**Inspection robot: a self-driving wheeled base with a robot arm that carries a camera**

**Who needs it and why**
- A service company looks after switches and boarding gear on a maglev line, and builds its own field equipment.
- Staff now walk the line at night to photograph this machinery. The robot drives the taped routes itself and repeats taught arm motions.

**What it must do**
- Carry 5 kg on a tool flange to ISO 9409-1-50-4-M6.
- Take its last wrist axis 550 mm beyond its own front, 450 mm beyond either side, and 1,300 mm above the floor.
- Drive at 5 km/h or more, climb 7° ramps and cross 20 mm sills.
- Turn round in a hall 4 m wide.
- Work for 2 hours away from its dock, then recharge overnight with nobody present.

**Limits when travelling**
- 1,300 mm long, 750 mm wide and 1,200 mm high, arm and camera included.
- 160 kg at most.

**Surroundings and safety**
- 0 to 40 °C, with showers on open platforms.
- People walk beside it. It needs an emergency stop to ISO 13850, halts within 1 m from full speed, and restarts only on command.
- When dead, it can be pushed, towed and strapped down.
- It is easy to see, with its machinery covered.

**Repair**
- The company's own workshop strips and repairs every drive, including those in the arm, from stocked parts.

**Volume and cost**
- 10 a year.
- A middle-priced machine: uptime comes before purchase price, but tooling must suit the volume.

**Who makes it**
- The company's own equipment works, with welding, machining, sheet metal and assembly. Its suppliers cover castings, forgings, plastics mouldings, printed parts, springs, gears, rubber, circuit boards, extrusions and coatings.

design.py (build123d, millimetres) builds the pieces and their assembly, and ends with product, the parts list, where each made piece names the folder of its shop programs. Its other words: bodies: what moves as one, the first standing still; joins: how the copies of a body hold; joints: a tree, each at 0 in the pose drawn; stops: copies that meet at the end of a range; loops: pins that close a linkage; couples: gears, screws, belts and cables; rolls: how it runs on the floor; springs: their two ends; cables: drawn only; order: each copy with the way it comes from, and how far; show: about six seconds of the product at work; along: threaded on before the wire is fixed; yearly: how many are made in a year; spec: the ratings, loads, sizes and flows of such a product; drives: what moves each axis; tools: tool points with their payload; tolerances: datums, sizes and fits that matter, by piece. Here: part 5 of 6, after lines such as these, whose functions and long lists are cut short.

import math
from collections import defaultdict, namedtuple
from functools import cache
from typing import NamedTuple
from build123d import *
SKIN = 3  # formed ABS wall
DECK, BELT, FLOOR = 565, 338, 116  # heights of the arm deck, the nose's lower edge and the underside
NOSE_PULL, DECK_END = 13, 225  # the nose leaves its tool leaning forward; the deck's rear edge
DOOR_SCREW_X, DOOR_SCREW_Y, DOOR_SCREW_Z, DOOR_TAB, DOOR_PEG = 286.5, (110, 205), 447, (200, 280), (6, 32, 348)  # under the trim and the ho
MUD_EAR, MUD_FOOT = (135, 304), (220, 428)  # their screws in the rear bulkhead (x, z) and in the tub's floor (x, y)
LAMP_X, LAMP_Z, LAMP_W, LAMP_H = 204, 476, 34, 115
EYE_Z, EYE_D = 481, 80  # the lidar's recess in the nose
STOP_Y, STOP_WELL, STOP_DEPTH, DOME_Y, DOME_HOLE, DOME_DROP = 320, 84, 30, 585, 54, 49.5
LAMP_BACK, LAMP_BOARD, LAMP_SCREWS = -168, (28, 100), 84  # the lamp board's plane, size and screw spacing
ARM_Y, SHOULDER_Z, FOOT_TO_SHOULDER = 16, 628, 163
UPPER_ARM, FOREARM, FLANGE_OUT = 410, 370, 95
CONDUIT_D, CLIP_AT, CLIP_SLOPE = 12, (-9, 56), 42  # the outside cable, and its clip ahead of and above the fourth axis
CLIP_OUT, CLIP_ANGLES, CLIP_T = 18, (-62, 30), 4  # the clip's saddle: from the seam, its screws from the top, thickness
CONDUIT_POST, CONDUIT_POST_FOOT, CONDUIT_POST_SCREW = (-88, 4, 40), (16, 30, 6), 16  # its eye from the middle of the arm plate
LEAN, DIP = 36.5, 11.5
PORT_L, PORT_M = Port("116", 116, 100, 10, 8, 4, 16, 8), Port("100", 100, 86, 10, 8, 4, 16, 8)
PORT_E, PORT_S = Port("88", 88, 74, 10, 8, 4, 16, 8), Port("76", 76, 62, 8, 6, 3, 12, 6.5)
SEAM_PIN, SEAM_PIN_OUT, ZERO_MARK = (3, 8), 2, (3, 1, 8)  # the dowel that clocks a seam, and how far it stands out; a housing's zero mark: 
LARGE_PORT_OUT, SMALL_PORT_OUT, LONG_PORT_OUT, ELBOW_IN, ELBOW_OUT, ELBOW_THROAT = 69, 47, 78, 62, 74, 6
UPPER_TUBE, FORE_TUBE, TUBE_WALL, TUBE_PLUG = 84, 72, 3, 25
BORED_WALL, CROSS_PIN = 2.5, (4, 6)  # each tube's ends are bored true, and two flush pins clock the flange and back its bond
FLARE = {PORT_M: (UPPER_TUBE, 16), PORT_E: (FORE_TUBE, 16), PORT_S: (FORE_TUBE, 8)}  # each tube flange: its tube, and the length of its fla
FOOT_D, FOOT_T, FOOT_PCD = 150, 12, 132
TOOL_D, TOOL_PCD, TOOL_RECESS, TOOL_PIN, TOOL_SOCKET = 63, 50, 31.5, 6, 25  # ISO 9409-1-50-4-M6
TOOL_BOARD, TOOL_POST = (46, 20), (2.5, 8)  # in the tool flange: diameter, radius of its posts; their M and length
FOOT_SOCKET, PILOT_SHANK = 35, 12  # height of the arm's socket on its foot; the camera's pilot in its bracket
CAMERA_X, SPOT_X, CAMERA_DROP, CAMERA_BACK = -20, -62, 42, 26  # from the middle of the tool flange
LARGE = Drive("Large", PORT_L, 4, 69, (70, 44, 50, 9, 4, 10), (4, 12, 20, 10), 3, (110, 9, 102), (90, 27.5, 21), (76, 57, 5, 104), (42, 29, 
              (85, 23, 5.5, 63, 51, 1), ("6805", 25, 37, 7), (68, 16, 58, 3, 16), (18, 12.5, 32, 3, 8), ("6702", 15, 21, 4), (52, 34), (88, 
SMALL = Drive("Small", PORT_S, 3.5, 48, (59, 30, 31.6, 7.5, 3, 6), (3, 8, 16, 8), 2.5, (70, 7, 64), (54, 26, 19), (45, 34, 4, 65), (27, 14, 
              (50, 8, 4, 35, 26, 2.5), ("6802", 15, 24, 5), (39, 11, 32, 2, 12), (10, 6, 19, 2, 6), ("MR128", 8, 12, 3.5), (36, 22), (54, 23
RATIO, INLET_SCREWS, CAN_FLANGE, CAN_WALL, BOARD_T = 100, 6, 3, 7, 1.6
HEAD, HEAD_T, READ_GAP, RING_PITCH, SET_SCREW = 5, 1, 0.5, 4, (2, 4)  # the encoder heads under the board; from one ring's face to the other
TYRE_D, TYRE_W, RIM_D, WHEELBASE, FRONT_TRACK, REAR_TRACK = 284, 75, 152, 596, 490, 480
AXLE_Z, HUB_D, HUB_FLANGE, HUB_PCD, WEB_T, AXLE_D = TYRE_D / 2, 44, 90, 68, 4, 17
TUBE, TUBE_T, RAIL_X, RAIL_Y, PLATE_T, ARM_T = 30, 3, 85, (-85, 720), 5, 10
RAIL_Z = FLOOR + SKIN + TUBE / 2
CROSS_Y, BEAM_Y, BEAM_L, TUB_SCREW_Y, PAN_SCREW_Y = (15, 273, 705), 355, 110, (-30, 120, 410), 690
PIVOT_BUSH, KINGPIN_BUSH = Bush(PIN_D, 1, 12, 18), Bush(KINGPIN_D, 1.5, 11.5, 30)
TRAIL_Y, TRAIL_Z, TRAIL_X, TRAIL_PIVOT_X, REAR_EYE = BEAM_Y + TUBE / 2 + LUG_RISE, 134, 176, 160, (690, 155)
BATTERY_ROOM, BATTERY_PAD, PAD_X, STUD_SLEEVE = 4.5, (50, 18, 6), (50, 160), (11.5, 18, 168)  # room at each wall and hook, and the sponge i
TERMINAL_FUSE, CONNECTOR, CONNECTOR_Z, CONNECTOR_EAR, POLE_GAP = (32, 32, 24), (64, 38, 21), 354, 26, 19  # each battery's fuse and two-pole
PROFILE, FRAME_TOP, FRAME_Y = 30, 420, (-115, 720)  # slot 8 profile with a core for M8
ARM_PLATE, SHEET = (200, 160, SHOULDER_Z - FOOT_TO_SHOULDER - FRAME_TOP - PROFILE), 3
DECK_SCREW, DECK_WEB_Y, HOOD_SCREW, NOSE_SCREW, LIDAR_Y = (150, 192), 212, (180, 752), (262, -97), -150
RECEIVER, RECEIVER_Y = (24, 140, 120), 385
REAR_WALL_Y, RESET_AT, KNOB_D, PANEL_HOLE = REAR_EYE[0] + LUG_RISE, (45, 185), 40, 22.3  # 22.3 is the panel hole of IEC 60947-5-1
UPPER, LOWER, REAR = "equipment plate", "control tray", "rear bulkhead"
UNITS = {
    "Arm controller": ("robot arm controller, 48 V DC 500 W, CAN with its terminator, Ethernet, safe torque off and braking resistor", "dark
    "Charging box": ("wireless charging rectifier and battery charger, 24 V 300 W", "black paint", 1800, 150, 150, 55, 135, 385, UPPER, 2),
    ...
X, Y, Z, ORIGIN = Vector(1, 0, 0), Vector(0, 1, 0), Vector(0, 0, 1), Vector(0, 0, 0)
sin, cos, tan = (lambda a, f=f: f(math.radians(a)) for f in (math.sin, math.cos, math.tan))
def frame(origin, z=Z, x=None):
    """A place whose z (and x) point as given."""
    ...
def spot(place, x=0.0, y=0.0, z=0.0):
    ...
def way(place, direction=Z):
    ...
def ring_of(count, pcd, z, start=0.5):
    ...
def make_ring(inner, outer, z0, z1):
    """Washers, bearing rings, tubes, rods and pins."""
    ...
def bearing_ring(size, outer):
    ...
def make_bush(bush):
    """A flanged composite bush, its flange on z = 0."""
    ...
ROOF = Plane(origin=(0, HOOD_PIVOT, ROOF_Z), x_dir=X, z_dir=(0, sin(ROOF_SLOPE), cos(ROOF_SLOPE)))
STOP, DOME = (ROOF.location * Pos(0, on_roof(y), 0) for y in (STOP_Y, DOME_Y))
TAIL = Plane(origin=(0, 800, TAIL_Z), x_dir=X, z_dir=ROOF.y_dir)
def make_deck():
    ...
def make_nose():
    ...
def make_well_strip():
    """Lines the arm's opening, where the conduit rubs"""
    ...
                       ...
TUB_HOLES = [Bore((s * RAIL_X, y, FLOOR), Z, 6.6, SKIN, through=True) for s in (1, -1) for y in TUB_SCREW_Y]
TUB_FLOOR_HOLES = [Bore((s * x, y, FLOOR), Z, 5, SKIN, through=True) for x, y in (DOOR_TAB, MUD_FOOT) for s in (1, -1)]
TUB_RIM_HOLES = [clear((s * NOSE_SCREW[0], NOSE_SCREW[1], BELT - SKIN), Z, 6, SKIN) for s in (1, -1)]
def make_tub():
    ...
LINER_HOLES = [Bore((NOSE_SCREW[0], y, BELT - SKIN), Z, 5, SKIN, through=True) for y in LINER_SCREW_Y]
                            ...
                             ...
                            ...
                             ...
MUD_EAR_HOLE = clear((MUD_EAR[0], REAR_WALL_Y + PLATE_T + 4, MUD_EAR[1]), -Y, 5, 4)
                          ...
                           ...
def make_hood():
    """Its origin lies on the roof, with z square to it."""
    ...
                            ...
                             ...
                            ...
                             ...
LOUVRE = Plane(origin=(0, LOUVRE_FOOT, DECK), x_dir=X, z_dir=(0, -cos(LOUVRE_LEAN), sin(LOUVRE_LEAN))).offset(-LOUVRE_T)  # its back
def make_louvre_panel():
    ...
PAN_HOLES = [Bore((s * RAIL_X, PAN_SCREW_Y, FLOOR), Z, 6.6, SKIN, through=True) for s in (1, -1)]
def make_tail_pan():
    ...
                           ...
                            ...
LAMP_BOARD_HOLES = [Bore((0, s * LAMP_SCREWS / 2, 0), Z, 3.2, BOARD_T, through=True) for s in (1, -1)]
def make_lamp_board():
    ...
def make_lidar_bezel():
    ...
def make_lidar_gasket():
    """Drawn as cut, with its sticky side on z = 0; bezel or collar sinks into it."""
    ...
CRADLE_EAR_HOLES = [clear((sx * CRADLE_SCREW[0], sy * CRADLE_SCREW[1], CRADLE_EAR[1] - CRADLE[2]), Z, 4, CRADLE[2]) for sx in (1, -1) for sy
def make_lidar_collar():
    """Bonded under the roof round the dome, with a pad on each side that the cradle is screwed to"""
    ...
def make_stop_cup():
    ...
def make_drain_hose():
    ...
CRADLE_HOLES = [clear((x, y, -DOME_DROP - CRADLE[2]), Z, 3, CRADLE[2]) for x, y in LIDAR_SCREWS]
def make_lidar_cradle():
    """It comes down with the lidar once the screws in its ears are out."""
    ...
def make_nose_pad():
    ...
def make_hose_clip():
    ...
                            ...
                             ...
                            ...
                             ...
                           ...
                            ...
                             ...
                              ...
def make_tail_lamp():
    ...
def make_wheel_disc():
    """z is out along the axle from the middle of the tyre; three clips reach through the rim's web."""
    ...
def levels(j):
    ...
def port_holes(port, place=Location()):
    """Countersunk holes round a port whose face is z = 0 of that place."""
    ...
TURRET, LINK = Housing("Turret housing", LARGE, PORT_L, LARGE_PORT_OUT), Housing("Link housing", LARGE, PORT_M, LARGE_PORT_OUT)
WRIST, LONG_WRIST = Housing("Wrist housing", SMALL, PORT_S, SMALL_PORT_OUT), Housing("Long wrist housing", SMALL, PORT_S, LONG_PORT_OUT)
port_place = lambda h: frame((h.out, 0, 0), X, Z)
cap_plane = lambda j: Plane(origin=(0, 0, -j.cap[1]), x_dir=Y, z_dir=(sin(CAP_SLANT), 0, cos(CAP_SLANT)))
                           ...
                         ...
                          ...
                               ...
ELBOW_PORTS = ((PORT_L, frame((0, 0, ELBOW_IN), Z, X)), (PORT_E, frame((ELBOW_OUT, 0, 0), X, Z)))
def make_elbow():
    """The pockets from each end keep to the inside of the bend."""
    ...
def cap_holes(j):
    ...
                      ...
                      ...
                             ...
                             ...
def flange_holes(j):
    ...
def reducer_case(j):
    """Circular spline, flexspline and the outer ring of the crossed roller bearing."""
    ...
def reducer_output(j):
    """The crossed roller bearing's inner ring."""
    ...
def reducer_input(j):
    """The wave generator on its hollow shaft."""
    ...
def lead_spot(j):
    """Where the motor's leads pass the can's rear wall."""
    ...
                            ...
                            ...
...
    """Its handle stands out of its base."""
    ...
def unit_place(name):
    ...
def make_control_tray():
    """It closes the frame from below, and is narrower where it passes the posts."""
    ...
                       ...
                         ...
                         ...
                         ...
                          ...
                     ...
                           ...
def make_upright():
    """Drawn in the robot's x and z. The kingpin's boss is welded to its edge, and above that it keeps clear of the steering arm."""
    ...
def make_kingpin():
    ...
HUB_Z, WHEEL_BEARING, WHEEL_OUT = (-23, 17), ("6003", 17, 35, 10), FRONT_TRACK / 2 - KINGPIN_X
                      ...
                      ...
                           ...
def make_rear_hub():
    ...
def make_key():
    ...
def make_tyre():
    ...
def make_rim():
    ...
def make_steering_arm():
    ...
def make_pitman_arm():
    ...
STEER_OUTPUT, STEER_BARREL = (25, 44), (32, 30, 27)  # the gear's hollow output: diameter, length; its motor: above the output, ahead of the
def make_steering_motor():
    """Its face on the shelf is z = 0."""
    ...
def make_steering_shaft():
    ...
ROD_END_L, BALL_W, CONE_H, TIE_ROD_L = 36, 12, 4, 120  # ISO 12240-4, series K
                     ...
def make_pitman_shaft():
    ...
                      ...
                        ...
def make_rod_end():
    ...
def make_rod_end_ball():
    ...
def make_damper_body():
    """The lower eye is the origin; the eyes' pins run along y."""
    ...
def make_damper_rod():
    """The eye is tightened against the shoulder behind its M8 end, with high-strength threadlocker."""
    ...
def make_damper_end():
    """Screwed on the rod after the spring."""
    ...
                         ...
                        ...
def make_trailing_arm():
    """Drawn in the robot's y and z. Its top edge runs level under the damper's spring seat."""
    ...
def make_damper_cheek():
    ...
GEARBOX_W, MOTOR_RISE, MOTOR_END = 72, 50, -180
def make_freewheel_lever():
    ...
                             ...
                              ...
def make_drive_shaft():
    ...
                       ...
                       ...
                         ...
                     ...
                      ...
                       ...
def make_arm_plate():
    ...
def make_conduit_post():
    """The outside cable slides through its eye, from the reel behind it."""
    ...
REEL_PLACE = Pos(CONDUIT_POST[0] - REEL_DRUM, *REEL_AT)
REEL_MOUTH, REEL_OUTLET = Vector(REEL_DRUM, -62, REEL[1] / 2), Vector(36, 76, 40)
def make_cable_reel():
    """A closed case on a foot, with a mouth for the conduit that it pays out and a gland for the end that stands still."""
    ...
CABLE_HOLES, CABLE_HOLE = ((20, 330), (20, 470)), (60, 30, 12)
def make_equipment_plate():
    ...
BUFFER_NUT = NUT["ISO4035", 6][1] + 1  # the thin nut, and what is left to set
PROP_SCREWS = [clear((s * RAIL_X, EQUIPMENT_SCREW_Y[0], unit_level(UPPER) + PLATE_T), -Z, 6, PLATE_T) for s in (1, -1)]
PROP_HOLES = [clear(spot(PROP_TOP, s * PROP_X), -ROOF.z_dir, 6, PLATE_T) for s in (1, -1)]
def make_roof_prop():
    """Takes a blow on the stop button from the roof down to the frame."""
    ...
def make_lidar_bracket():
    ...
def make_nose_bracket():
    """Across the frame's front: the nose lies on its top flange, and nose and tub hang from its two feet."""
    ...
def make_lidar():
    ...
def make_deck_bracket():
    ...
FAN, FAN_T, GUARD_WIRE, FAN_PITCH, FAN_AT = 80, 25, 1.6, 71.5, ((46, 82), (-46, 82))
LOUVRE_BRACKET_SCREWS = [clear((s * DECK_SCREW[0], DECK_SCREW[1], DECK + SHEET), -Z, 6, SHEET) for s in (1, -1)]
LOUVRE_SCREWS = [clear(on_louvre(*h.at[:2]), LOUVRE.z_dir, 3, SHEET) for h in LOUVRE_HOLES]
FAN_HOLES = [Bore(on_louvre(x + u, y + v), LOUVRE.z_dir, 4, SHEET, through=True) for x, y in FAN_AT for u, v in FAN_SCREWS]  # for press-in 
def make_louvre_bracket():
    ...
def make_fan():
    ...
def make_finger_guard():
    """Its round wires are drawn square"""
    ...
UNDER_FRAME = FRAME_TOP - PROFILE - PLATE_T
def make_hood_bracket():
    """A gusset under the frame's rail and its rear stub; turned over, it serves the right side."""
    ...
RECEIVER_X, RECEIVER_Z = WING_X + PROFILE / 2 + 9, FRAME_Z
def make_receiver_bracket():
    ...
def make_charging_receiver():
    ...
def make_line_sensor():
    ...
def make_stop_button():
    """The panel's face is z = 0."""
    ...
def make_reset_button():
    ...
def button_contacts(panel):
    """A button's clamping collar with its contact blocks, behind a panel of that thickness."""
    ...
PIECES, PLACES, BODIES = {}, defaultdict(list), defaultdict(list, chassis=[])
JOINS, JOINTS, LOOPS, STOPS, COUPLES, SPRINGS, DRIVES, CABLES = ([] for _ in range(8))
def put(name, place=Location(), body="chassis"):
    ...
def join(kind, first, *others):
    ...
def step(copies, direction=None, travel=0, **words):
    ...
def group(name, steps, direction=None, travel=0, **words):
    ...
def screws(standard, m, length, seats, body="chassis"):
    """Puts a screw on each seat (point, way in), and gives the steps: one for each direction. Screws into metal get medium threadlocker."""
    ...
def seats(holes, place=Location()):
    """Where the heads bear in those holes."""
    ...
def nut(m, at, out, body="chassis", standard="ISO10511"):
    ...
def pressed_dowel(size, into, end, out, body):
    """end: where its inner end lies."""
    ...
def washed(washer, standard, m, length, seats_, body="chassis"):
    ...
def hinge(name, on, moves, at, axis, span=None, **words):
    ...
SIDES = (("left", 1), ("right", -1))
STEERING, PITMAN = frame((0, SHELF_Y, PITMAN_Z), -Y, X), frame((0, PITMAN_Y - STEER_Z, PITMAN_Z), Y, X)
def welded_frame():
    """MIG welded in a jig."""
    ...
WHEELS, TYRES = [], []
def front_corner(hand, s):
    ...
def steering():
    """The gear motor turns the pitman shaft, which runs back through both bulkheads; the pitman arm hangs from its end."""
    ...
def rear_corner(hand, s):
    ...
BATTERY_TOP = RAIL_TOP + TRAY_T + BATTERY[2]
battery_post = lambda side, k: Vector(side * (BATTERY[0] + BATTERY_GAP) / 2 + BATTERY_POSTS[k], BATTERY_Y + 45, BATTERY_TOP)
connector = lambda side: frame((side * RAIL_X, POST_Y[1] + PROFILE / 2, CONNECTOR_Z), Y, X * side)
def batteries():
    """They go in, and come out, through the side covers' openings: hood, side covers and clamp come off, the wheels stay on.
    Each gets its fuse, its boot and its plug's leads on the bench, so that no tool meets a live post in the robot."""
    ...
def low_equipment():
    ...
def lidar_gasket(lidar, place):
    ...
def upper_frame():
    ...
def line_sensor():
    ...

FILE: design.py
def roof_prop():
    prop = [step(put("Roof prop"))]
    for h in PROP_HOLES:  # the feet are set to touch the roof
        prop += group(f"foot {len(prop)}", [step(put("Rubber foot", frame(h.at - h.along * BUFFER_NUT, -h.along))), step(nut(6, h.at, -h.along, standard="ISO4035")["put"], h.along, 20)], -h.along, 20)
        prop.append(nut(6, h.at + h.along * PLATE_T, h.along))
    return group("roof prop", prop, Z, 30) + washed("Washer M6", "ISO7380", 6, 20, seats(PROP_SCREWS))


def lower_covers():
    steps = [step(put("Tub"), -Z, 260), *washed("Washer M6", "ISO7380", 6, 16, seats(TUB_HOLES)), step(put("Tail pan"), -Z, 150), *washed("Washer M6", "ISO7380", 6, 16, seats(PAN_HOLES))]
    steps += [step(put(f"{hand.title()} mudguard"), path=[[0, 25, 0], [s * 220, 0, 0]]) for hand, s in SIDES]
    return (steps + screws("TAPPING", 4.2, 16, seats(TUB_FLOOR_HOLES[2:]))
            + screws("ISO7380", 5, 10, [(Vector(s * MUD_EAR[0], *MUD_EAR_HOLE.at[1:]), -Y) for _, s in SIDES]))


def side_covers():
    steps = []
    for hand, s in SIDES:
        steps += [step(put(f"{hand.title()} side cover"), X * s, 150), *screws("TAPPING", 4.2, 16, [(Vector(s * DOOR_SCREW_X, y, DOOR_SCREW_Z), X * -s) for y in DOOR_SCREW_Y])]
    return steps + screws("TAPPING", 4.2, 16, seats(TUB_FLOOR_HOLES[:2]))


def front_covers():
    """Deck and nose close round the arm from behind and from the front, and come off without it."""
    deck, strips, rain = put("Deck"), [put(f"{hand.title()} seam strip") for hand, _ in SIDES], put("Rain strip", Pos(0, DECK_END - 2, DECK))
    join("glue", deck, *strips, rain)
    steps = group("deck", [step(deck), step(strips, -Z, 140), step(rain, Z, 10)], path=[[0, 45, 0], [0, 40, 32], [0, 330, 0], [0, 0, 300]])
    nose, bezel, pad = put("Nose"), put("Lidar bezel"), put("Nose pad")
    build = [step(nose), step(pad, -Z, 20), step(bezel, -Y, 50)]
    join("glue", nose, bezel, pad)
    for hand, s in SIDES:
        lens, ledge = put(f"{hand.title()} lamp lens"), put(f"{hand.title()} nose block")
        place = frame((s * LAMP_X, LAMP_BACK + BOARD_T, LAMP_Z), -Y, X)
        join("glue", nose, lens, ledge)
        build += group(f"{hand} lamp", [step(lens), step(put("Lamp board", place), Y, 15), *screws("TAPPING", 2.9, 9.5, seats(LAMP_BOARD_HOLES, place))], -Y, 70)
        build.append(step(ledge, -X * s, 40))
    fans, back = [LOUVRE.location * Pos(x, y, -SHEET - FAN_T) for x, y in FAN_AT], -LOUVRE.z_dir
    bracket, studs = put("Louvre bracket"), [put("Fan stud", frame(h.at - back * SHEET, back)) for h in FAN_HOLES]
    join("press", bracket, *studs)
    louvre = [step(bracket), step(studs, -back, 40), step(put("Louvre panel", LOUVRE.location), -back, 20), *screws("TAPPING", 2.9, 9.5, seats(LOUVRE_SCREWS)),
              step([put("Fan", place) for place in fans], back, 33), step([put("Finger guard", place) for place in fans], back, 10),
              *(nut(4, h.at + back * (FAN_T + GUARD_WIRE), back) for h in FAN_HOLES)]
    steps += [*group("nose", build, -Y, 320), *washed("Washer M6", "ISO7380", 6, 35, seats(TUB_RIM_HOLES)), step(put("Well strip", Pos(0, ARM_Y, 0)), in_place="wound"),
              *group("louvre", louvre, Y, 120), *screws("ISO7380", 6, 20, seats(LOUVRE_BRACKET_SCREWS)), *roof_prop()]
    for hand, s in SIDES:
        steps += [step(put(f"{hand.title()} arch liner"), path=[[0, 0, -8], [s * 200, 0, 0]]),
                  *screws("TAPPING", 4.2, 16, [(Vector(s * h.at[0], *h.at[1:]), Z) for h in LINER_HOLES])]
    return steps


def hood():
    shell, down = put("Hood", ROOF.location), -ROOF.z_dir
    cup, cradle, collar, tail, clip, hose = put("Stop cup", STOP), put("Lidar cradle", DOME), put("Lidar collar", DOME), put("Tail lamp"), put("Hose clip"), put("Drain hose")
    lidar = put("Lidar", place := DOME * Pos(0, 0, -DOME_DROP))
    build = [step(shell), step(cup, down, 40), step(put("Stop button", STOP * Pos(0, 0, -STOP_DEPTH)), -down, 60),
             step(put("Stop contacts", STOP * Pos(0, 0, -STOP_DEPTH)), down, 30), step(tail, TAIL.z_dir, 50), step(collar, down, 20),
             *group("roof lidar", [step(cradle), step(lidar, -down, 50), *screws("ISO4762", 3, 8, seats(CRADLE_HOLES, DOME)), lidar_gasket(lidar, place)], down, 40),
             *screws("TAPPING", 4.2, 16, seats(CRADLE_EAR_HOLES, DOME)), step(clip, X, 30), step(hose, in_place="threaded")]
    join("glue", shell, cup, collar, tail, clip)
    join("press", cup, hose)
    for hand, s in SIDES:
        upper, lower, front, rear = (put(f"{hand.title()} {name}") for name in ("upper trim", "lower trim", "pin block", "screw block"))
        join("glue", shell, upper, lower, front, rear)
        join("glue", upper, lower)
        join("press", rear, insert := put("Hood insert", frame((s * HOOD_SCREW[0], HOOD_SCREW[1], UNDER_FRAME + PLATE_T), -Z)))  # melted in
        build += group(f"{hand} screw block", [step(rear), step(insert, -Z, 15)], -Y, 40)
        build += [step(front, -X * s, 40), step(upper, -Y, 60), step(lower, -Y, 60)]
    return group("hood", build, Y, 800) + washed("Washer M5", "ISO7380", 5, 16, [(Vector(s * HOOD_SCREW[0], HOOD_SCREW[1], UNDER_FRAME), Z) for _, s in SIDES])


# ---- The arm as it stands: each joint's z is its output, and its x its side port
UP, AHEAD = Vector(0, sin(LEAN), cos(LEAN)), Vector(0, -cos(DIP), -sin(DIP))
J1 = frame((0, ARM_Y, SHOULDER_Z), -Z, X)
J2 = frame(J1.position + X * (TURRET.out + LARGE.seam), -X, UP)
J3 = frame(J2.position + UP * UPPER_ARM, -X, -UP)
BEND = frame(J3.position - X * (LARGE.seam + ELBOW_IN), X, AHEAD)
J4 = frame(BEND.position + AHEAD * FOREARM, X, -AHEAD)
J5 = frame(J4.position + X * (SMALL.seam + LONG_WRIST.out), -Z, -X)
J6 = frame(J5.position - Z * (SMALL.seam + WRIST.out), -Y, Z)
TOOL = J6 * Pos(0, 0, SMALL.seam)
FLANGE = spot(J6, z=FLANGE_OUT)
CLIP = Pos(J4.position + X * (SMALL.seam + CLIP_OUT))
FOOT = Pos(0, ARM_Y, SHOULDER_Z - FOOT_TO_SHOULDER)
LINKS = ("chassis", "turret", "upper arm", "forearm", "wrist 1", "wrist 2", "tool")
# The base joint itself turns 360 degrees each way, but beyond this range the shoulder housing meets the louvre, whatever the pose.
# The other ranges are the joints' own. Over all of them, base and wrists draw up to 1400 of the camera's conduit through the eyes; the reel gives 1500, and winds it in again.
# name, housing, place, the link of its housing, the link of its output, how its output is clocked, range from the pose
AXES = (("base", TURRET, J1, 1, 0, X, (-30, 210)), ("shoulder", LINK, J2, 2, 1, -Z, (-360, 360)), ("elbow", LINK, J3, 2, 3, AHEAD, None),
        ("wrist 1", WRIST, J4, 3, 4, -Z, (-360, 360)), ("wrist 2", LONG_WRIST, J5, 4, 5, -Y, (-360, 360)), ("wrist 3", WRIST, J6, 5, 6, Z, (-360, 360)))
FOLD = 90 + LEAN + DIP  # the elbow's angle from straight


def seam(port, place, body):
    """Radial screws into the spigot, then the band over them."""
    return [*screws("ISO10642", port.screw, port.length, seats(port_holes(port), place), body), step(put(f"Band {port.name}", place, body), in_place="opened")]  # stretched over the link


def seam_pin(port, into, middle, body):
    """middle: the spigot's place, at the height of its screws."""
    return pressed_dowel(SEAM_PIN, into, spot(middle, port.spigot / 2 + SEAM_PIN_OUT - SEAM_PIN[1]), way(middle, X), body)


def set_screw(j, motor, place, body):
    hole, tip = ring_screw(j, motor)
    copy = screws("ISO4026", *SET_SCREW, [(spot(place, *(tip - hole.along * SET_SCREW[1])), way(place, hole.along))], body)[0]["put"]
    return step(copy, -way(place, hole.along), hole.depth + 3)


def joint(k):
    """One joint, built aside as a module. Only stator, magnets and the rotor's bearing are bonded: all else comes off with its screws."""
    name, h, place, case_link, output_link, clock, span = AXES[k]
    j, s, n, out = h.drive, levels(h.drive), h.drive.name, way(place)
    fixed, turning, spinning, turned = LINKS[case_link], LINKS[output_link], f"{name} rotor", frame(place.position, way(place), clock)
    at = lambda piece, body=fixed, where=place: put(f"{n} {piece}", where, body)
    case, output, generator = at("reducer case"), at("reducer output", turning, turned), at("wave generator", spinning)
    shaft, magnets, windings, can = at("rotor shaft", spinning), at("rotor", spinning), at("stator"), at("motor can")
    race = place * Pos(0, 0, s.wall - j.bearing[3])
    outer, inner = at("rotor bearing outer ring", fixed, race), at("rotor bearing inner ring", spinning, race)
    brake, disc, fast_ring = at("brake body"), at("brake disc", spinning), at("motor encoder ring", spinning)
    shell, seal = put(h.name, place, fixed), at("lip seal")
    flange, tube, slow_ring = at("output flange", turning, turned), at("cable tube", turning, turned), at("output encoder ring", turning)
    guide = [at(f"tube bearing {ring} ring", body, place * Pos(0, 0, s.shaft)) for ring, body in (("outer", spinning), ("inner", turning))]
    board_place = place * Pos(0, 0, s.board) * Rot(180, 0, 0)
    board = at("drive board", fixed, board_place)
    heads = [put(piece, board_place * Pos(head_radius(d), 0, 0), fixed) for piece, d in zip(("Motor encoder head", "Encoder head"), j.rings)]
    posts = [at("board post", fixed, place * Pos(p) * Rot(180, 0, 0) * Rot(0, 0, -120 * i)) for i, p in enumerate(ring_of(3, 2 * j.board[1], s.rear))]
    join("glue", shaft, magnets, inner)
    join("glue", can, windings)
    join("press", can, outer)
    join("press", shaft, guide[0])
    join("press", shell, seal)
    join("glue", shell, gasket := at("cap gasket", fixed, place * cap_plane(j).location))
    join("solder", board, *heads)
    cartridge = [step([case, output, generator]), step(shaft, -out, 10), *screws("ISO4762", j.inlet[3], j.inlet[4], seats(shaft_holes(j)[:INLET_SCREWS], place), spinning), step(magnets, -out, 60),
                 *group(f"{name} motor", [step(can), step([outer, inner], out, 75), step(windings, out, 65)], -out, 110),
                 step([brake, disc], -out, 30), *screws("ISO4762", j.brake[3], j.brake[4], seats(brake_holes(j), place), fixed), step(guide, -out, 10),
                 step(fast_ring, -out, 10), set_screw(j, True, place, spinning), step(posts, -out, 30)]
    cartridge[2]["travel"] = 60
    steps = [step(shell), *group(f"{name} drive", cartridge, out, 130), *screws("ISO4762", j.screw[0], j.screw[2], seats(flange_holes(j), place), fixed), step(seal, out, 10),
             step(flange, out, 15), *screws("ISO4762", j.screw[0], j.screw[3], seats(output_flange_holes(j)[:j.screw[1]], turned), turning),
             seam_pin(j.port, flange, turned * Pos(0, 0, j.seam + j.port.band / 2), turning),
             step(tube, out, 135), *screws("ISO4762", *j.tube[3:], seats(cable_tube_holes(j), turned), turning), step(slow_ring, -out, 20), set_screw(j, False, place, turning),
             *group(f"{name} board", [step(board), step(heads, out, 8)], -out, 25), *screws("ISO4762", j.minor, 6, seats(board_holes(j), board_place), fixed),
             step(gasket, -out, 60), step(at("cap"), -out, 45), *screws("ISO4762", j.minor, 12, seats(cap_holes(j), place), fixed)]
    steps[-1]["travel"] = 50
    hinge(name, LINKS[k], LINKS[k + 1], spot(place, z=j.seam), out, span or (FOLD - 160, FOLD + 160))
    hinge(spinning, fixed, spinning, spot(place, z=s.stack), out)
    COUPLES.append({"follows": spinning, "drive": name, "ratio": RATIO if case_link > output_link else -RATIO, "between": [generator, output], "unit": True})
    # Rated is the reducer's figure for its full life at 2000 rpm; peak is what the motor's peak current gives through it at 70%.
    # At full reach 5 kg asks 117 N m of the shoulder: 13 A of the 18 A that its motor bears without end, and under the reducer's mean limit of 140. At 180 degrees a second the motor makes 41 V.
    DRIVES.append({"joint": name, "by": [windings, magnets], "speed": 180, "brake": True, **(dict(rated=87, peak=150) if j == LARGE else dict(rated=7.8, peak=28))})
    return steps


def link_tube(name, body, first, second):
    """A tube with a flange bonded and pinned in each end; each end is (piece, port, the port's place)."""
    tube = put(name, first[2] * Pos(0, 0, FLARE[first[1]][1]), body)
    steps = [step(tube)]
    for piece, port, place in (first, second):
        flange, (d, flare) = put(piece, place, body), FLARE[port]
        join("glue", tube, flange)
        steps += [step(flange, -way(place), 30), seam_pin(port, flange, place * Pos(0, 0, -port.band / 2), body),
                  *(pressed_dowel(CROSS_PIN, flange, spot(place, s * (d / 2 - CROSS_PIN[1]), 0, flare + TUBE_PLUG / 2), way(place, X * s), body) for s in (1, -1))]
    return group(name.lower(), steps, way(first[2]), 30)


TOOL_BOARD_PLACE = TOOL * Pos(0, 0, TOOL_FLOOR - TOOL_POST[1]) * Rot(180, 0, 0)
LAMP = Pos(FLANGE) * Pos(SPOT_X, -CAMERA_BACK, -CAMERA_DROP)
ARM_SOCKET = frame(spot(FOOT, *FOOT_SOCKET_HOLE.at), Y)


def tool():
    out, head = way(TOOL), Pos(FLANGE)
    flange = [step(put("Tool flange", TOOL, "tool")), step(put("Tool socket", frame(spot(TOOL, *TOOL_HOLES[-1].at)), "tool"), Z, 12),
              step([put("Tool board post", frame(spot(TOOL, *h.at), -out), "tool") for h in TOOL_POST_HOLES], -out, 45), step(put("Tool board", TOOL_BOARD_PLACE, "tool"), -out, 35),
              *screws("ISO4762", TOOL_POST[0], 6, seats(TOOL_BOARD_HOLES, TOOL_BOARD_PLACE), "tool")]
    flange[-1]["travel"] = 35
    bracket, pilot, camera = put("Camera bracket", head, "tool"), put("Camera pilot", frame(FLANGE, -out), "tool"), head * Pos(CAMERA_X, -CAMERA_BACK, -CAMERA_DROP)
    join("press", bracket, pilot)
    holder = [step(bracket), step(pilot, -out, 10), pressed_dowel((TOOL_PIN, 8), bracket, spot(head, *CAMERA_BRACKET_FITS[1].at), -out, "tool")]
    return [*group("tool flange", flange, out, 20), *seam(PORT_S, TOOL * TOOL_PORT, "tool"),
            *group("camera bracket", holder, out, 20), *screws("ISO7380", 6, 10, seats(CAMERA_BRACKET_SCREWS, head), "tool"),
            step([put("Camera", camera, "tool"), put("Camera lens", camera * frame((0, -42, 14.5), -Y), "tool")], -Y, 50), step(put("Inspection lamp", LAMP, "tool"), -Y, 50),
            *screws("ISO4762", 3, 6, seats(CAMERA_SCREWS, head), "tool"), step(put("Conduit gland", LAMP * Pos(GLAND_HOLE.at), "tool"), Z, 10),
            step(put("Cable clip", CLIP, "wrist 1"), Z, 30), *screws("ISO4762", 3, 10, seats(CLIP_HOLES, CLIP), "wrist 1")]


def arm():
    """The foot is bolted down alone. The rest is built on the bench and lowered into it before the covers go on."""
    port = lambda k: AXES[k][2] * port_place(AXES[k][1])
    module = lambda k, direction=None: group(AXES[k][0] + " joint", joint(k), direction, 30)
    steps = module(0)
    rest = [step(put("Elbow", BEND, "forearm"))]
    bend_in, bend_out = (BEND * place for _, place in ELBOW_PORTS)
    rest += link_tube("Forearm tube", "forearm", ("Elbow tube flange", PORT_E, bend_out), ("Wrist tube flange", PORT_S, port(3))) + seam(PORT_E, bend_out, "forearm")
    upper = module(1) + link_tube("Upper arm tube", "upper arm", ("Upper tube flange", PORT_M, port(1)), ("Upper tube flange", PORT_M, port(2))) + seam(PORT_M, port(1), "upper arm")
    upper += module(2, UP) + seam(PORT_M, port(2), "upper arm")
    steps += group("upper arm", upper, X, 30) + seam(PORT_L, port(0), "turret")
    steps += group("forearm", rest, -X, 30) + seam(PORT_L, bend_in, "forearm")
    steps += module(3, AHEAD) + seam(PORT_S, port(3), "forearm") + module(4, X) + seam(PORT_S, port(4), "wrist 1") + module(5, -Z) + seam(PORT_S, port(5), "wrist 2") + tool()
    return [*group("arm foot", [step(put("Arm foot", FOOT)), step(put("Arm socket", ARM_SOCKET), Y, 15)], Z, 30),
            *screws("ISO4762", 8, 25, [(spot(FOOT, *p), -Z) for p in ring_of(4, FOOT_PCD, FOOT_T)]), *group("arm", steps, Z, 60), *seam(PORT_L, FOOT * FOOT_PORT, "chassis")]


ORDER = welded_frame() + line_sensor()
for hand, s in SIDES:
    ORDER += front_corner(hand, s) + rear_corner(hand, s)
ORDER += steering() + low_equipment() + upper_frame() + lower_covers() + arm() + front_covers() + WHEELS + batteries() + side_covers() + hood()


# Ties along the frame, and the spare loops that let the hood slide back to its plugs, are left out
def cable(d, finish, *corners):
    """Runs from corner to corner, each a point or (body, point), and takes each bend at more than three diameters."""
    bodies, points = zip(*((c[0], Vector(c[1])) if isinstance(c, tuple) and isinstance(c[0], str) else ("chassis", Vector(c)) for c in corners))
    ways = [(b - a).normalized() for a, b in zip(points, points[1:])]
    through = [(bodies[0], points[0], ways[0])]
    for body, p, a, b in zip(bodies[1:], points[1:], ways, ways[1:]):
        reach = 3.2 * d * tan(a.get_angle(b) / 2)
        through += [(body, p - a * reach, a), (body, p + b * reach, b)] if reach > 0.2 else [(body, p, b)]
    through.append((bodies[-1], points[-1], ways[-1]))
    CABLES.append({"d": d, "finish": finish, "through": [[body, list(p), list(w)] for body, p, w in through]})


def socket(name, k, z):
    """A unit's socket, and the corner above it at the height z."""
    p = spot(unit_place(name), *unit_sockets(name)[k])
    if UNITS[name][8] == REAR:  # these look forward, and the lower row's cables rise in front of the upper row's
        knee = p - Y * (27 if k % 2 else 45)
        return [p, knee, Vector(knee.X, knee.Y, z)]
    return [p, Vector(p.X, p.Y, z)]


def link(d, finish, first, second, z):
    cable(d, finish, *socket(*first, z), *reversed(socket(*second, z)))


def riser(d, finish, lower, upper, x, y, low, high):
    """From the lower tray through a hole in the equipment plate."""
    cable(d, finish, *socket(*lower, low), (x, y, low), (x, y, high), *reversed(socket(*upper, high)))


POWER, RED, SIGNAL, DATA = "black rubber", "red plastic", "grey plastic", "blue plastic"
ARM, CHARGER, COMPUTER, CONVERTER, SUPPLY, RELAY, CONTACTOR, SECOND, FUSES, WHEELS_UNIT, BREAKER = UNITS


def battery_wiring():
    """Each battery's two leads end in its plug. The sockets' upper poles link the batteries; the lower ones feed the fuse block."""
    pole = lambda side, x, upper: spot(connector(side), x, 0, CONNECTOR[2] / 2) + Z * (POLE_GAP / 2 if upper else -POLE_GAP / 2)
    back, top, lane = SOCKET_MOUTH + CONNECTOR[0] - PLUG_NOSE, BATTERY_TOP + 52, FRAME_TOP - PROFILE - 14
    minus = lambda side: [battery_post(side, 0) + Z * z for z in (top - BATTERY_TOP, POST_H)]
    plus = lambda side: [battery_post(side, 1) + Vector(0, -y, 15) for y in (44, TERMINAL_FUSE[1] / 2)]
    lead = lambda side, upper, reach: [pole(side, back, upper), pole(side, back + reach, upper)]
    cable(8, RED, *lead(1, False, 34), (205, 245, 340), *plus(1))
    cable(8, POWER, *lead(1, True, 30), (201, 262, top), *minus(1))
    cable(8, RED, *lead(-1, True, 30), (-201, 254, 358), (-60, 254, 345), *plus(-1))
    cable(8, POWER, *lead(-1, False, 46), (-217, 278, top), *minus(-1))
    cable(8, POWER, pole(1, SOCKET_BACK, True), pole(-1, SOCKET_BACK, True))
    for finish, s, inlet, outlet, terminal in ((RED, 1, 1, 5, 0), (POWER, -1, 0, 4, 4)):
        start = pole(s, SOCKET_BACK, False)
        cable(8, finish, start, (s * 14, start.Y, start.Z), (s * 14, 240, start.Z + 6), (s * 14, 268, lane), (s * 14, 330, lane), *reversed(socket(FUSES, inlet, 340)))
        link(8, finish, (FUSES, outlet), (BREAKER, terminal), 335)
    cable(6, POWER, *socket(FUSES, 3, 300), (10, 400, 320), (30, 336, 400), (30, 336, 510), *reversed(socket(CHARGER, 0, 510)))


def power_wiring():
    """From the batteries to the wheel controller each pole has its own double-insulated 16 mm2 lead, 8 across."""
    battery_wiring()
    for finish, k, z, inlet, outlet, pole, x in ((RED, 1, 555, 4, 0, 1, 42), (POWER, 3, 575, 5, 1, 0, 26)):
        plug, over = socket(CONTACTOR, inlet, z)
        cable(8, finish, *socket(BREAKER, k, z), (over.X, over.Y + 56, z), over, plug)
        riser(8, finish, (SECOND, pole), (CONTACTOR, outlet), x, CABLE_HOLES[1][1], 295, z + 5)
        link(8, finish, (SECOND, 4 + pole), (WHEELS_UNIT, 3 + pole), 255)
    link(6, POWER, (BREAKER, 5), (SUPPLY, 6), 512)
    cable(8, POWER, *socket(CONTACTOR, 3, 598), (100, 566, 598), *reversed(socket(CONVERTER, 1, 598)))
    link(8, POWER, (CONVERTER, 0), (ARM, 3), 585)
    link(5, POWER, (SUPPLY, 2), (COMPUTER, 4), 524)
    link(4, POWER, (SUPPLY, 1), (RELAY, 0), 542)
    link(4, SIGNAL, (RELAY, 3), (CONTACTOR, 2), 542)
    plug, over = socket(RELAY, 4, 556)
    cable(4, SIGNAL, *socket(SECOND, 2, 240), (8, 430, 240), (12, CABLE_HOLES[1][1], 270), (12, CABLE_HOLES[1][1], over.Z), over, plug)
    link(4, SIGNAL, (RELAY, 1), (ARM, 2), 612)
    reset = Vector(RESET_AT[0], REAR_WALL_Y + PLATE_T - 48, RESET_AT[1])
    cable(4, SIGNAL, reset, reset - Y * 16, (reset.X, reset.Y - 16, 542), *reversed(socket(RELAY, 5, 542)))
    link(5, DATA, (COMPUTER, 2), (ARM, 1), 572)
    riser(5, SIGNAL, (WHEELS_UNIT, 1), (COMPUTER, 3), 0, 470, 240, 535)
    plug, over = socket(ARM, 0, 600)
    cable(8, POWER, plug, over, (0, 262, over.Z), (0, 262, ARM_SOCKET.position.Z), spot(ARM_SOCKET, z=6))
    coil = Vector(RECEIVER_X + RECEIVER[0] / 2, RECEIVER_Y, RECEIVER_Z + RECEIVER[2] / 2)
    cable(6, POWER, coil, coil + Z * 45, *reversed(socket(CHARGER, 1, coil.Z + 45)))

def carrier_wiring():
    for hand, s in SIDES:
        arm, x = f"{hand} rear arm", s * (TRAIL_X - GEARBOX_W / 2)
        for d, finish, k, y, z in ((8, POWER, 8 if s > 0 else 0, WHEELBASE - 110, 290), (5, SIGNAL, 7 if s > 0 else 5, WHEELBASE - 70, 310)):
            cable(d, finish, *socket(WHEELS_UNIT, k, z), (arm, (x, y, z)), (arm, (x, y, AXLE_Z + MOTOR_RISE + 33)))
    above, ahead, r = STEER_BARREL
    motor, lane = spot(STEERING, 80, above + r, ahead), FRAME_TOP - PROFILE - 6
    cable(6, POWER, *socket(WHEELS_UNIT, 6, lane), (-48, 440, lane), (-48, motor.Y + 8, lane), (motor.X, motor.Y, 350), motor)
    cable(4, SIGNAL, *socket(WHEELS_UNIT, 2, lane - 10), (-38, 490, lane - 10), (-38, 380, lane), (-38, 130, lane), (-30, 130, RAIL_Z), (-30, CROSS_Y[0] + TUBE / 2 + 25, RAIL_Z))
    cable(6, DATA, *socket(COMPUTER, 0, 515), (-222, 490, 515), (-222, 270, 500), (-117, 240, 466), (-117, -20, 466), (-100, -85, 495), (-58, -100, 490), (-58, LIDAR_Y - 20, EYE_Z), (-32.5, LIDAR_Y - 20, EYE_Z))
    cable(6, DATA, *socket(COMPUTER, 5, 560), spot(DOME, 0, -75, 20 - DOME_DROP) - Z * 40, spot(DOME, 0, -65, 20 - DOME_DROP), spot(DOME, 0, -32.5, 20 - DOME_DROP))
    cable(5, SIGNAL, *socket(RELAY, 2, 626), spot(STOP, 0, 0, -STOP_DEPTH - 85), spot(STOP, 0, 0, -STOP_DEPTH - 48))
    tail = TAIL.origin - TAIL.z_dir * 15.7
    cable(3.5, POWER, *socket(SUPPLY, 7, 490), (0, 740, 490), tail - TAIL.z_dir * 30, tail)
    for (_, s), (x, y), lamp, fan in zip(SIDES, FAN_AT, (5, 4), (3, 0)):
        lane = 54 if s > 0 else -10
        cable(3.5, POWER, *socket(SUPPLY, lamp, 484), (lane, 500, 484), (lane, 250, 484), (s * 108, 210, 472), (s * 108, -70, 472), (s * LAMP_X, -120, LAMP_Z), (s * LAMP_X, LAMP_BACK + BOARD_T, LAMP_Z))
        foot = spot(LOUVRE.location, x, y - FAN / 2, -SHEET - 15)
        cable(3, POWER, *socket(SUPPLY, fan, 548), (lane + 6 * s, 480, 548), (x, 250, 580), foot - LOUVRE.y_dir * 18, foot)


def joint_leads(j, place, body):
    """The motor's three and the brake's two wires pass the board's rim to their plugs, which lie open under the cap."""
    s, d, rim, out = levels(j), 2 if j == LARGE else 1.2, j.board[0] / 2, j.port.d / 2 - j.wall - 1.5
    top, hole = s.board - BOARD_T - 1.3 * d, lead_spot(j)[1]
    for u, v in ((-1, -0.3), (0, 0.6), (1, -0.3)):
        near, far = 0.52 * d * u, 1.7 * d * u
        cable(d, POWER, *((body, spot(place, *p)) for p in ((near, hole + v * d, s.wall + 2), (near, hole + v * d, s.rear - 1.6 * d), (far, out, top + 5.4 * d), (far, out, top), (far, rim - 4, top))))
    for x in (-0.75, 0.75):
        cable(1, RED, *((body, spot(place, x, -r, z)) for r, z in ((j.brake[0] / 2, s.back + 4), (rim + 4, s.back + 4), (rim + 4, s.board - BOARD_T - 1), (rim - 4, s.board - BOARD_T - 1))))


def arm_wiring():
    """Plus, minus and the CAN pair go from the foot's socket from board to board, through each cable tube and side port."""
    def halves(k):
        _, h, place, case_link, output_link, *_ = AXES[k]
        j, s, fixed, across = h.drive, levels(h.drive), LINKS[case_link], way(place, Y)
        z, rim, gap = s.board - BOARD_T - 1.3, j.board[0] / 2, j.port.d / 2 - j.wall - (4 if j == LARGE else 3)
        axial = [(fixed, spot(place, -j.board[2] / 2 - 4, 0, z), across), (fixed, spot(place, 0, 0, z), across), (LINKS[output_link], spot(place, 0, 0, j.seam), across)]
        lateral = [(fixed, spot(place, x, 0, height), across) for x, height in ((rim - 3, z), (gap, z), (gap, 0), (h.out - 10, 0))]
        joint_leads(j, place, fixed)
        return axial, lateral

    (a1, l1), (a2, l2), (a3, l3), (a4, l4), (a5, l5), (a6, l6) = (halves(k) for k in range(6))
    feed = [("chassis", spot(ARM_SOCKET, z=-9), X), ("chassis", spot(FOOT, z=FOOT_SOCKET), X), ("chassis", spot(FOOT, z=FOOT_SOCKET + 25), Y)]
    runs = ((2, feed + a1[::-1]), (2, l1 + a2[::-1]), (2, l2 + l3[::-1]), (1.4, a3 + [("forearm", BEND.position, way(BEND, Y))] + l4[::-1]),
            (1.4, a4 + l5[::-1]), (1.4, a5 + l6[::-1]), (1.4, a6 + [("tool", spot(TOOL_BOARD_PLACE, z=BOARD_T), way(TOOL, Y))]))
    rim = TOOL_BOARD[0] / 2
    cable(2.5, POWER, *(("tool", p) for p in (spot(TOOL_BOARD_PLACE, rim - 6, 0, BOARD_T + 1.6), spot(TOOL_BOARD_PLACE, rim + 1, 0, BOARD_T + 1.6), spot(TOOL, PORT_S.d / 2 - 8, 0, TOOL_SOCKET))))
    for d, run in runs:
        sides = [run[0][2]]
        for _, _, across in run[1:]:
            sides.append(across if across.dot(sides[-1]) >= 0 else -across)
        for finish, shift in ((RED, -1.4 * d), (POWER, 0), (SIGNAL, 1.4 * d)):
            cable(d, finish, *((body, p + side * shift) for (body, p, _), side in zip(run, sides)))


def outside_cable():
    """The conduit with the camera's and the lamp's leads rises beside the turret, and arches up in a loop between the links.
    It slides through both eyes. The reel under the deck is wound fully in at this pose; it gives what base and wrists draw, and takes it back."""
    gland = spot(LAMP, *GLAND_HOLE.at)
    plug, over = socket(COMPUTER, 1, 545)
    eye, clip = Vector(CONDUIT_POST) + Vector(0, ARM_Y, FRAME_TOP + PROFILE + ARM_PLATE[2]), spot(CLIP, 0, *CLIP_AT)
    outlet = spot(REEL_PLACE, *REEL_OUTLET)
    cable(CONDUIT_D, POWER, plug, over, (-225, 450, 548), (-228, 300, 530), (outlet.X, 262, outlet.Z), outlet)
    way_points = [("chassis", p) for p in (spot(REEL_PLACE, *REEL_MOUTH), eye, (-58, -38, 515), (-12, -52, 560))]
    way_points += [("turret", (34, -54, 636)), ("turret", (70, -28, 712)), ("upper arm", (90, 56, 822)), ("upper arm", (108, 130, 882)), ("upper arm", (124, 176, 950)),
                   ("forearm", (105, 152, 1006)), ("forearm", (86, 88, 1038)), ("forearm", (75, 14, 1050)), ("forearm", (78, -46, 1029)), ("wrist 1", (86, -78, 982)),
                   ("wrist 1", clip), ("wrist 1", (58, -176, 902)), ("tool", (62, -226, 856)), ("tool", gland + Z * GLAND_H), ("tool", gland + Z * 4)]
    points = [Vector(p) for _, p in way_points]
    ways = [-Y, *(((b - a).normalized() + (c - b).normalized()).normalized() for a, b, c in zip(points, points[1:], points[2:])), -Z]
    ways[points.index(eye)], ways[points.index(clip)], ways[-2] = -Y, Vector(0, -cos(CLIP_SLOPE), -sin(CLIP_SLOPE)), -Z
    CABLES.append({"d": CONDUIT_D, "finish": POWER, "through": [[body, list(p), list(w)] for (body, _), p, w in zip(way_points, points, ways)]})
    cable(4, POWER, *(("tool", FLANGE + Vector(x, y - CAMERA_BACK, 15 - CAMERA_DROP)) for x, y in ((SPOT_X, 0), (SPOT_X, 16), (CAMERA_X, 16), (CAMERA_X, 0))))


power_wiring()
carrier_wiring()
arm_wiring()
outside_cable()


def copies(name, piece):
    return [place * piece for place in PLACES[name]]


if __name__ == "__main__":
    assembly = Compound(children=[
        *copies("Hood", make_hood()),  # Hood
        *copies("Nose", make_nose()),  # Nose
        *copies("Deck", make_deck()),  # Deck
        *copies("Tub", make_tub()),  # Tub
        *copies("Louvre panel", make_louvre_panel()),  # Louvre panel
        *copies("Tail pan", make_tail_pan()),  # Tail pan
        *copies("Lidar bezel", make_lidar_bezel()),  # Lidar bezel
        *copies("Stop cup", make_stop_cup()),  # Stop cup
        *copies("Wheel disc", make_wheel_disc()),  # Wheel disc
        *copies("Lidar cradle", make_lidar_cradle()),  # Lidar cradle
        *copies("Lidar collar", make_lidar_collar()),  # Lidar collar
        *copies("Lidar gasket", make_lidar_gasket()),  # Lidar gasket
        *copies("Hose clip", make_hose_clip()),  # Hose clip
        *copies("Nose pad", make_nose_pad()),  # Nose pad
        *copies("Cable clip", make_cable_clip()),  # Cable clip
        *copies("Conduit post", make_conduit_post()),  # Conduit post
        *copies("Left upper trim", make_left_upper_trim()),  # Left upper trim
        *copies("Left lower trim", make_left_lower_trim()),  # Left lower trim
        *copies("Left arch liner", make_left_arch_liner()),  # Left arch liner
        *copies("Left side cover", make_left_side_cover()),  # Left side cover
        *copies("Left mudguard", make_left_mudguard()),  # Left mudguard
        *copies("Left seam strip", make_left_seam_strip()),  # Left seam strip
        *copies("Left nose block", make_left_nose_block()),  # Left nose block
        *copies("Left pin block", make_left_pin_block()),  # Left pin block
        *copies("Left screw block", make_left_screw_block()),  # Left screw block
        *copies("Left lamp lens", make_left_lamp_lens()),  # Left lamp lens
        *copies("Right upper trim", make_right_upper_trim()),  # Right upper trim
        *copies("Right lower trim", make_right_lower_trim()),  # Right lower trim
        *copies("Right arch liner", make_right_arch_liner()),  # Right arch liner
        *copies("Right side cover", make_right_side_cover()),  # Right side cover
        *copies("Right mudguard", make_right_mudguard()),  # Right mudguard
        *copies("Right seam strip", make_right_seam_strip()),  # Right seam strip
        *copies("Right nose block", make_right_nose_block()),  # Right nose block
        *copies("Right pin block", make_right_pin_block()),  # Right pin block
        *copies("Right screw block", make_right_screw_block()),  # Right screw block
        *copies("Right lamp lens", make_right_lamp_lens()),  # Right lamp lens
        *copies("Lamp board", make_lamp_board()),  # Lamp board
        *copies("Tool board", make_tool_board()),  # Tool board
        *copies("Turret housing", make_turret_housing()),  # Turret housing
        *copies("Link housing", make_link_housing()),  # Link housing
        *copies("Wrist housing", make_wrist_housing()),  # Wrist housing
        *copies("Long wrist housing", make_long_wrist_housing()),  # Long wrist housing
        *copies("Elbow", make_elbow()),  # Elbow
        *copies("Band 116", make_band_116()),  # Band 116
        *copies("Band 100", make_band_100()),  # Band 100
        *copies("Band 88", make_band_88()),  # Band 88
        *copies("Band 76", make_band_76()),  # Band 76
        *copies("Upper tube flange", make_upper_tube_flange()),  # Upper tube flange
        *copies("Elbow tube flange", make_elbow_tube_flange()),  # Elbow tube flange
        *copies("Wrist tube flange", make_wrist_tube_flange()),  # Wrist tube flange
        *copies("Upper arm tube", make_upper_arm_tube()),  # Upper arm tube
        *copies("Forearm tube", make_forearm_tube()),  # Forearm tube
        *copies("Arm foot", make_arm_foot()),  # Arm foot
        *copies("Tool flange", make_tool_flange()),  # Tool flange
        *copies("Camera pilot", make_camera_pilot()),  # Camera pilot
        *copies("Arm plate", make_arm_plate()),  # Arm plate
        *copies("Frame rail", make_frame_rail()),  # Frame rail
        *copies("Frame post", make_frame_post()),  # Frame post
        *copies("Frame spacer", make_frame_spacer()),  # Frame spacer
        *copies("Wing arm", make_wing_arm()),  # Wing arm
        *copies("Wing rail", make_wing_rail()),  # Wing rail
        *copies("Arm bearer", make_arm_bearer()),  # Arm bearer
        *copies("Camera bracket", make_camera_bracket()),  # Camera bracket
        *copies("Equipment plate", make_equipment_plate()),  # Equipment plate
        *copies("Lidar bracket", make_lidar_bracket()),  # Lidar bracket
        *copies("Deck bracket", make_deck_bracket()),  # Deck bracket
        *copies("Hood bracket", make_hood_bracket()),  # Hood bracket
        *copies("Receiver bracket", make_receiver_bracket()),  # Receiver bracket
        *copies("Roof prop", make_roof_prop()),  # Roof prop
        *copies("Nose bracket", make_nose_bracket()),  # Nose bracket
        *copies("Louvre bracket", make_louvre_bracket()),  # Louvre bracket
        *copies("Side rail", make_side_rail()),  # Side rail
        *copies("Cross tube", make_cross_tube()),  # Cross tube
        *copies("Pivot beam", make_pivot_beam()),  # Pivot beam
        *copies("Guard tube", make_guard_tube()),  # Guard tube
        *copies("Front bulkhead", make_front_bulkhead()),  # Front bulkhead
        *copies("Rear bulkhead", make_rear_bulkhead()),  # Rear bulkhead
        *copies("Lug", make_lug()),  # Lug
        *copies("Lashing eye", make_lashing_eye()),  # Lashing eye
        *copies("Steering shelf", make_steering_shelf()),  # Steering shelf
        *copies("Stop pin", make_stop_pin()),  # Stop pin
        *copies("Battery tray", make_battery_tray()),  # Battery tray
        *copies("Battery clamp", make_battery_clamp()),  # Battery clamp
        *copies("Pivot tube", make_pivot_tube()),  # Pivot tube
        *copies("Kingpin boss", make_kingpin_boss()),  # Kingpin boss
        *copies("Control tray", make_control_tray()),  # Control tray
        *copies("Wishbone", make_wishbone()),  # Wishbone
        *copies("Upper wishbone", make_upper_wishbone()),  # Upper wishbone
        *copies("Wishbone eye", make_wishbone_eye()),  # Wishbone eye
        *copies("Upright", make_upright()),  # Upright
        *copies("Upright tube", make_upright_tube()),  # Upright tube
        *copies("Trailing arm", make_trailing_arm()),  # Trailing arm
        *copies("Damper cheek", make_damper_cheek()),  # Damper cheek
        *copies("Steering arm", make_steering_arm()),  # Steering arm
        *copies("Pitman arm", make_pitman_arm()),  # Pitman arm
        *copies("Damper spacer", make_damper_spacer()),  # Damper spacer
        *copies("Bearing spacer", make_bearing_spacer()),  # Bearing spacer
        *copies("Front hub", make_front_hub()),  # Front hub
        *copies("Rear hub", make_rear_hub()),  # Rear hub
        *copies("Kingpin", make_kingpin()),  # Kingpin
        *copies("Pitman shaft", make_pitman_shaft()),  # Pitman shaft
        *copies("Stub axle", make_stub_axle()),  # Stub axle
        *copies("Ball post", make_ball_post()),  # Ball post
        *copies("Front spring", make_front_spring()),  # Front spring
        *copies("Rear spring", make_rear_spring()),  # Rear spring
        *copies("Large reducer case", reducer_case(LARGE)),  # Large reducer case
        *copies("Large reducer output", reducer_output(LARGE)),  # Large reducer output
        *copies("Large wave generator", reducer_input(LARGE)),  # Large wave generator
        *copies("Large stator", stator(LARGE)),  # Large stator
        *copies("Large rotor", rotor(LARGE)),  # Large rotor
        *copies("Large brake body", brake_body(LARGE)),  # Large brake body
        *copies("Large brake disc", brake_disc(LARGE)),  # Large brake disc
        *copies("Large rotor bearing outer ring", bearing_ring(LARGE.bearing, True)),  # Large rotor bearing outer ring
        *copies("Large rotor bearing inner ring", bearing_ring(LARGE.bearing, False)),  # Large rotor bearing inner ring
        *copies("Large tube bearing outer ring", bearing_ring(LARGE.guide, True)),  # Large tube bearing outer ring
        *copies("Large tube bearing inner ring", bearing_ring(LARGE.guide, False)),  # Large tube bearing inner ring
        *copies("Large motor encoder ring", motor_ring(LARGE)),  # Large motor encoder ring
        *copies("Large output encoder ring", output_ring(LARGE)),  # Large output encoder ring
        *copies("Large lip seal", lip_seal(LARGE)),  # Large lip seal
        *copies("Large board post", standoff(LARGE.minor, post_length(LARGE))),  # Large board post
        *copies("Large cap", make_large_cap()),  # Large cap
        *copies("Large cap gasket", make_large_cap_gasket()),  # Large cap gasket
        *copies("Large motor can", make_large_motor_can()),  # Large motor can
        *copies("Large output flange", make_large_output_flange()),  # Large output flange
        *copies("Large cable tube", make_large_cable_tube()),  # Large cable tube
        *copies("Large rotor shaft", make_large_rotor_shaft()),  # Large rotor shaft
        *copies("Large drive board", make_large_drive_board()),  # Large drive board
        *copies("Small reducer case", reducer_case(SMALL)),  # Small reducer case
        *copies("Small reducer output", reducer_output(SMALL)),  # Small reducer output
        *copies("Small wave generator", reducer_input(SMALL)),  # Small wave generator
        *copies("Small stator", stator(SMALL)),  # Small stator
        *copies("Small rotor", rotor(SMALL)),  # Small rotor
        *copies("Small brake body", brake_body(SMALL)),  # Small brake body
        *copies("Small brake disc", brake_disc(SMALL)),  # Small brake disc
        *copies("Small rotor bearing outer ring", bearing_ring(SMALL.bearing, True)),  # Small rotor bearing outer ring
        *copies("Small rotor bearing inner ring", bearing_ring(SMALL.bearing, False)),  # Small rotor bearing inner ring
        *copies("Small tube bearing outer ring", bearing_ring(SMALL.guide, True)),  # Small tube bearing outer ring
        *copies("Small tube bearing inner ring", bearing_ring(SMALL.guide, False)),  # Small tube bearing inner ring
        *copies("Small motor encoder ring", motor_ring(SMALL)),  # Small motor encoder ring
        *copies("Small output encoder ring", output_ring(SMALL)),  # Small output encoder ring
        *copies("Small lip seal", lip_seal(SMALL)),  # Small lip seal
        *copies("Small board post", standoff(SMALL.minor, post_length(SMALL))),  # Small board post
        *copies("Small cap", make_small_cap()),  # Small cap
        *copies("Small cap gasket", make_small_cap_gasket()),  # Small cap gasket
        *copies("Small motor can", make_small_motor_can()),  # Small motor can
        *copies("Small output flange", make_small_output_flange()),  # Small output flange
        *copies("Small cable tube", make_small_cable_tube()),  # Small cable tube
        *copies("Small rotor shaft", make_small_rotor_shaft()),  # Small rotor shaft
        *copies("Small drive board", make_small_drive_board()),  # Small drive board
        *copies("Encoder head", encoder_head(HEAD_T)),  # Encoder head
        *copies("Motor encoder head", encoder_head(HEAD_T + RING_PITCH)),  # Motor encoder head
        *copies("Tool board post", standoff(*TOOL_POST)),  # Tool board post
        *copies("Arm socket", make_arm_socket()),  # Arm socket
        *copies("Conduit gland", make_conduit_gland()),  # Conduit gland
        *copies("Tool socket", make_tool_socket()),  # Tool socket
        *copies("Camera", make_camera()),  # Camera
        *copies("Camera lens", make_camera_lens()),  # Camera lens
        *copies("Inspection lamp", make_inspection_lamp()),  # Inspection lamp
        *copies("Lidar", make_lidar()),  # Lidar
        *copies("Tail lamp", make_tail_lamp()),  # Tail lamp
        *copies("Stop button", make_stop_button()),  # Stop button
        *copies("Stop contacts", button_contacts(SKIN)),  # Stop contacts
        *copies("Reset button", make_reset_button()),  # Reset button
        *copies("Reset contacts", button_contacts(PLATE_T)),  # Reset contacts
        *copies("Drain hose", make_drain_hose()),  # Drain hose
        *copies("Well strip", make_well_strip()),  # Well strip
        *copies("Rain strip", make_rain_strip()),  # Rain strip
        *copies("Fan", make_fan()),  # Fan
        *copies("Finger guard", make_finger_guard()),  # Finger guard
        *copies("Charging receiver", make_charging_receiver()),  # Charging receiver
        *copies("Line sensor", make_line_sensor()),  # Line sensor
        *copies("Battery", make_battery()),  # Battery
        *copies("Battery pad", make_battery_pad()),  # Battery pad
        *copies("Stud sleeve", make_ring(*STUD_SLEEVE[:2], 0, STUD_SLEEVE[2])),  # Stud sleeve
        *copies("Terminal boot", make_terminal_boot()),  # Terminal boot
        *copies("Terminal fuse", make_terminal_fuse()),  # Terminal fuse
        *copies("Battery socket", make_battery_socket()),  # Battery socket
        *copies("Battery plug", make_battery_plug()),  # Battery plug
        *copies("Cable reel", make_cable_reel()),  # Cable reel
        *copies("Arm controller", make_unit("Arm controller")),  # Arm controller
        *copies("Charging box", make_unit("Charging box")),  # Charging box
        *copies("Navigation computer", make_unit("Navigation computer")),  # Navigation computer
        *copies("Arm converter", make_unit("Arm converter")),  # Arm converter
        *copies("Sensor converter", make_unit("Sensor converter")),  # Sensor converter
        *copies("Safety relay", make_unit("Safety relay")),  # Safety relay
        *copies("Contactor", make_unit("Contactor")),  # Contactor
        *copies("Fuse block", make_unit("Fuse block")),  # Fuse block
        *copies("Wheel controller", make_unit("Wheel controller")),  # Wheel controller
        *copies("Main breaker", make_main_breaker()),  # Main breaker
        *copies("Tyre", make_tyre()),  # Tyre
        *copies("Rim", make_rim()),  # Rim
        *copies("Wheel bearing outer ring", bearing_ring(WHEEL_BEARING, True)),  # Wheel bearing outer ring
        *copies("Wheel bearing inner ring", bearing_ring(WHEEL_BEARING, False)),  # Wheel bearing inner ring
        *copies("Left wheel drive", make_left_wheel_drive()),  # Left wheel drive
        *copies("Right wheel drive", make_right_wheel_drive()),  # Right wheel drive
        *copies("Drive shaft", make_drive_shaft()),  # Drive shaft
        *copies("Freewheel lever", make_freewheel_lever()),  # Freewheel lever
        *copies("Key", make_key()),  # Key
        *copies("Steering motor", make_steering_motor()),  # Steering motor
        *copies("Steering shaft", make_steering_shaft()),  # Steering shaft
        *copies("Rod end", make_rod_end()),  # Rod end
        *copies("Rod end ball", make_rod_end_ball()),  # Rod end ball
        *copies("Cone spacer", make_cone_spacer()),  # Cone spacer
        *copies("Tie rod", make_ring(0, 8, -TIE_ROD_L, 0)),  # Tie rod
        *copies("Battery stud", make_battery_stud()),  # Battery stud
        *copies("Damper body", make_damper_body()),  # Damper body
        *copies("Damper rod", make_damper_rod()),  # Damper rod
        *copies("Damper end", make_damper_end()),  # Damper end
        *copies("Pivot bush", make_bush(PIVOT_BUSH)),  # Pivot bush
        *copies("Kingpin bush", make_bush(KINGPIN_BUSH)),  # Kingpin bush
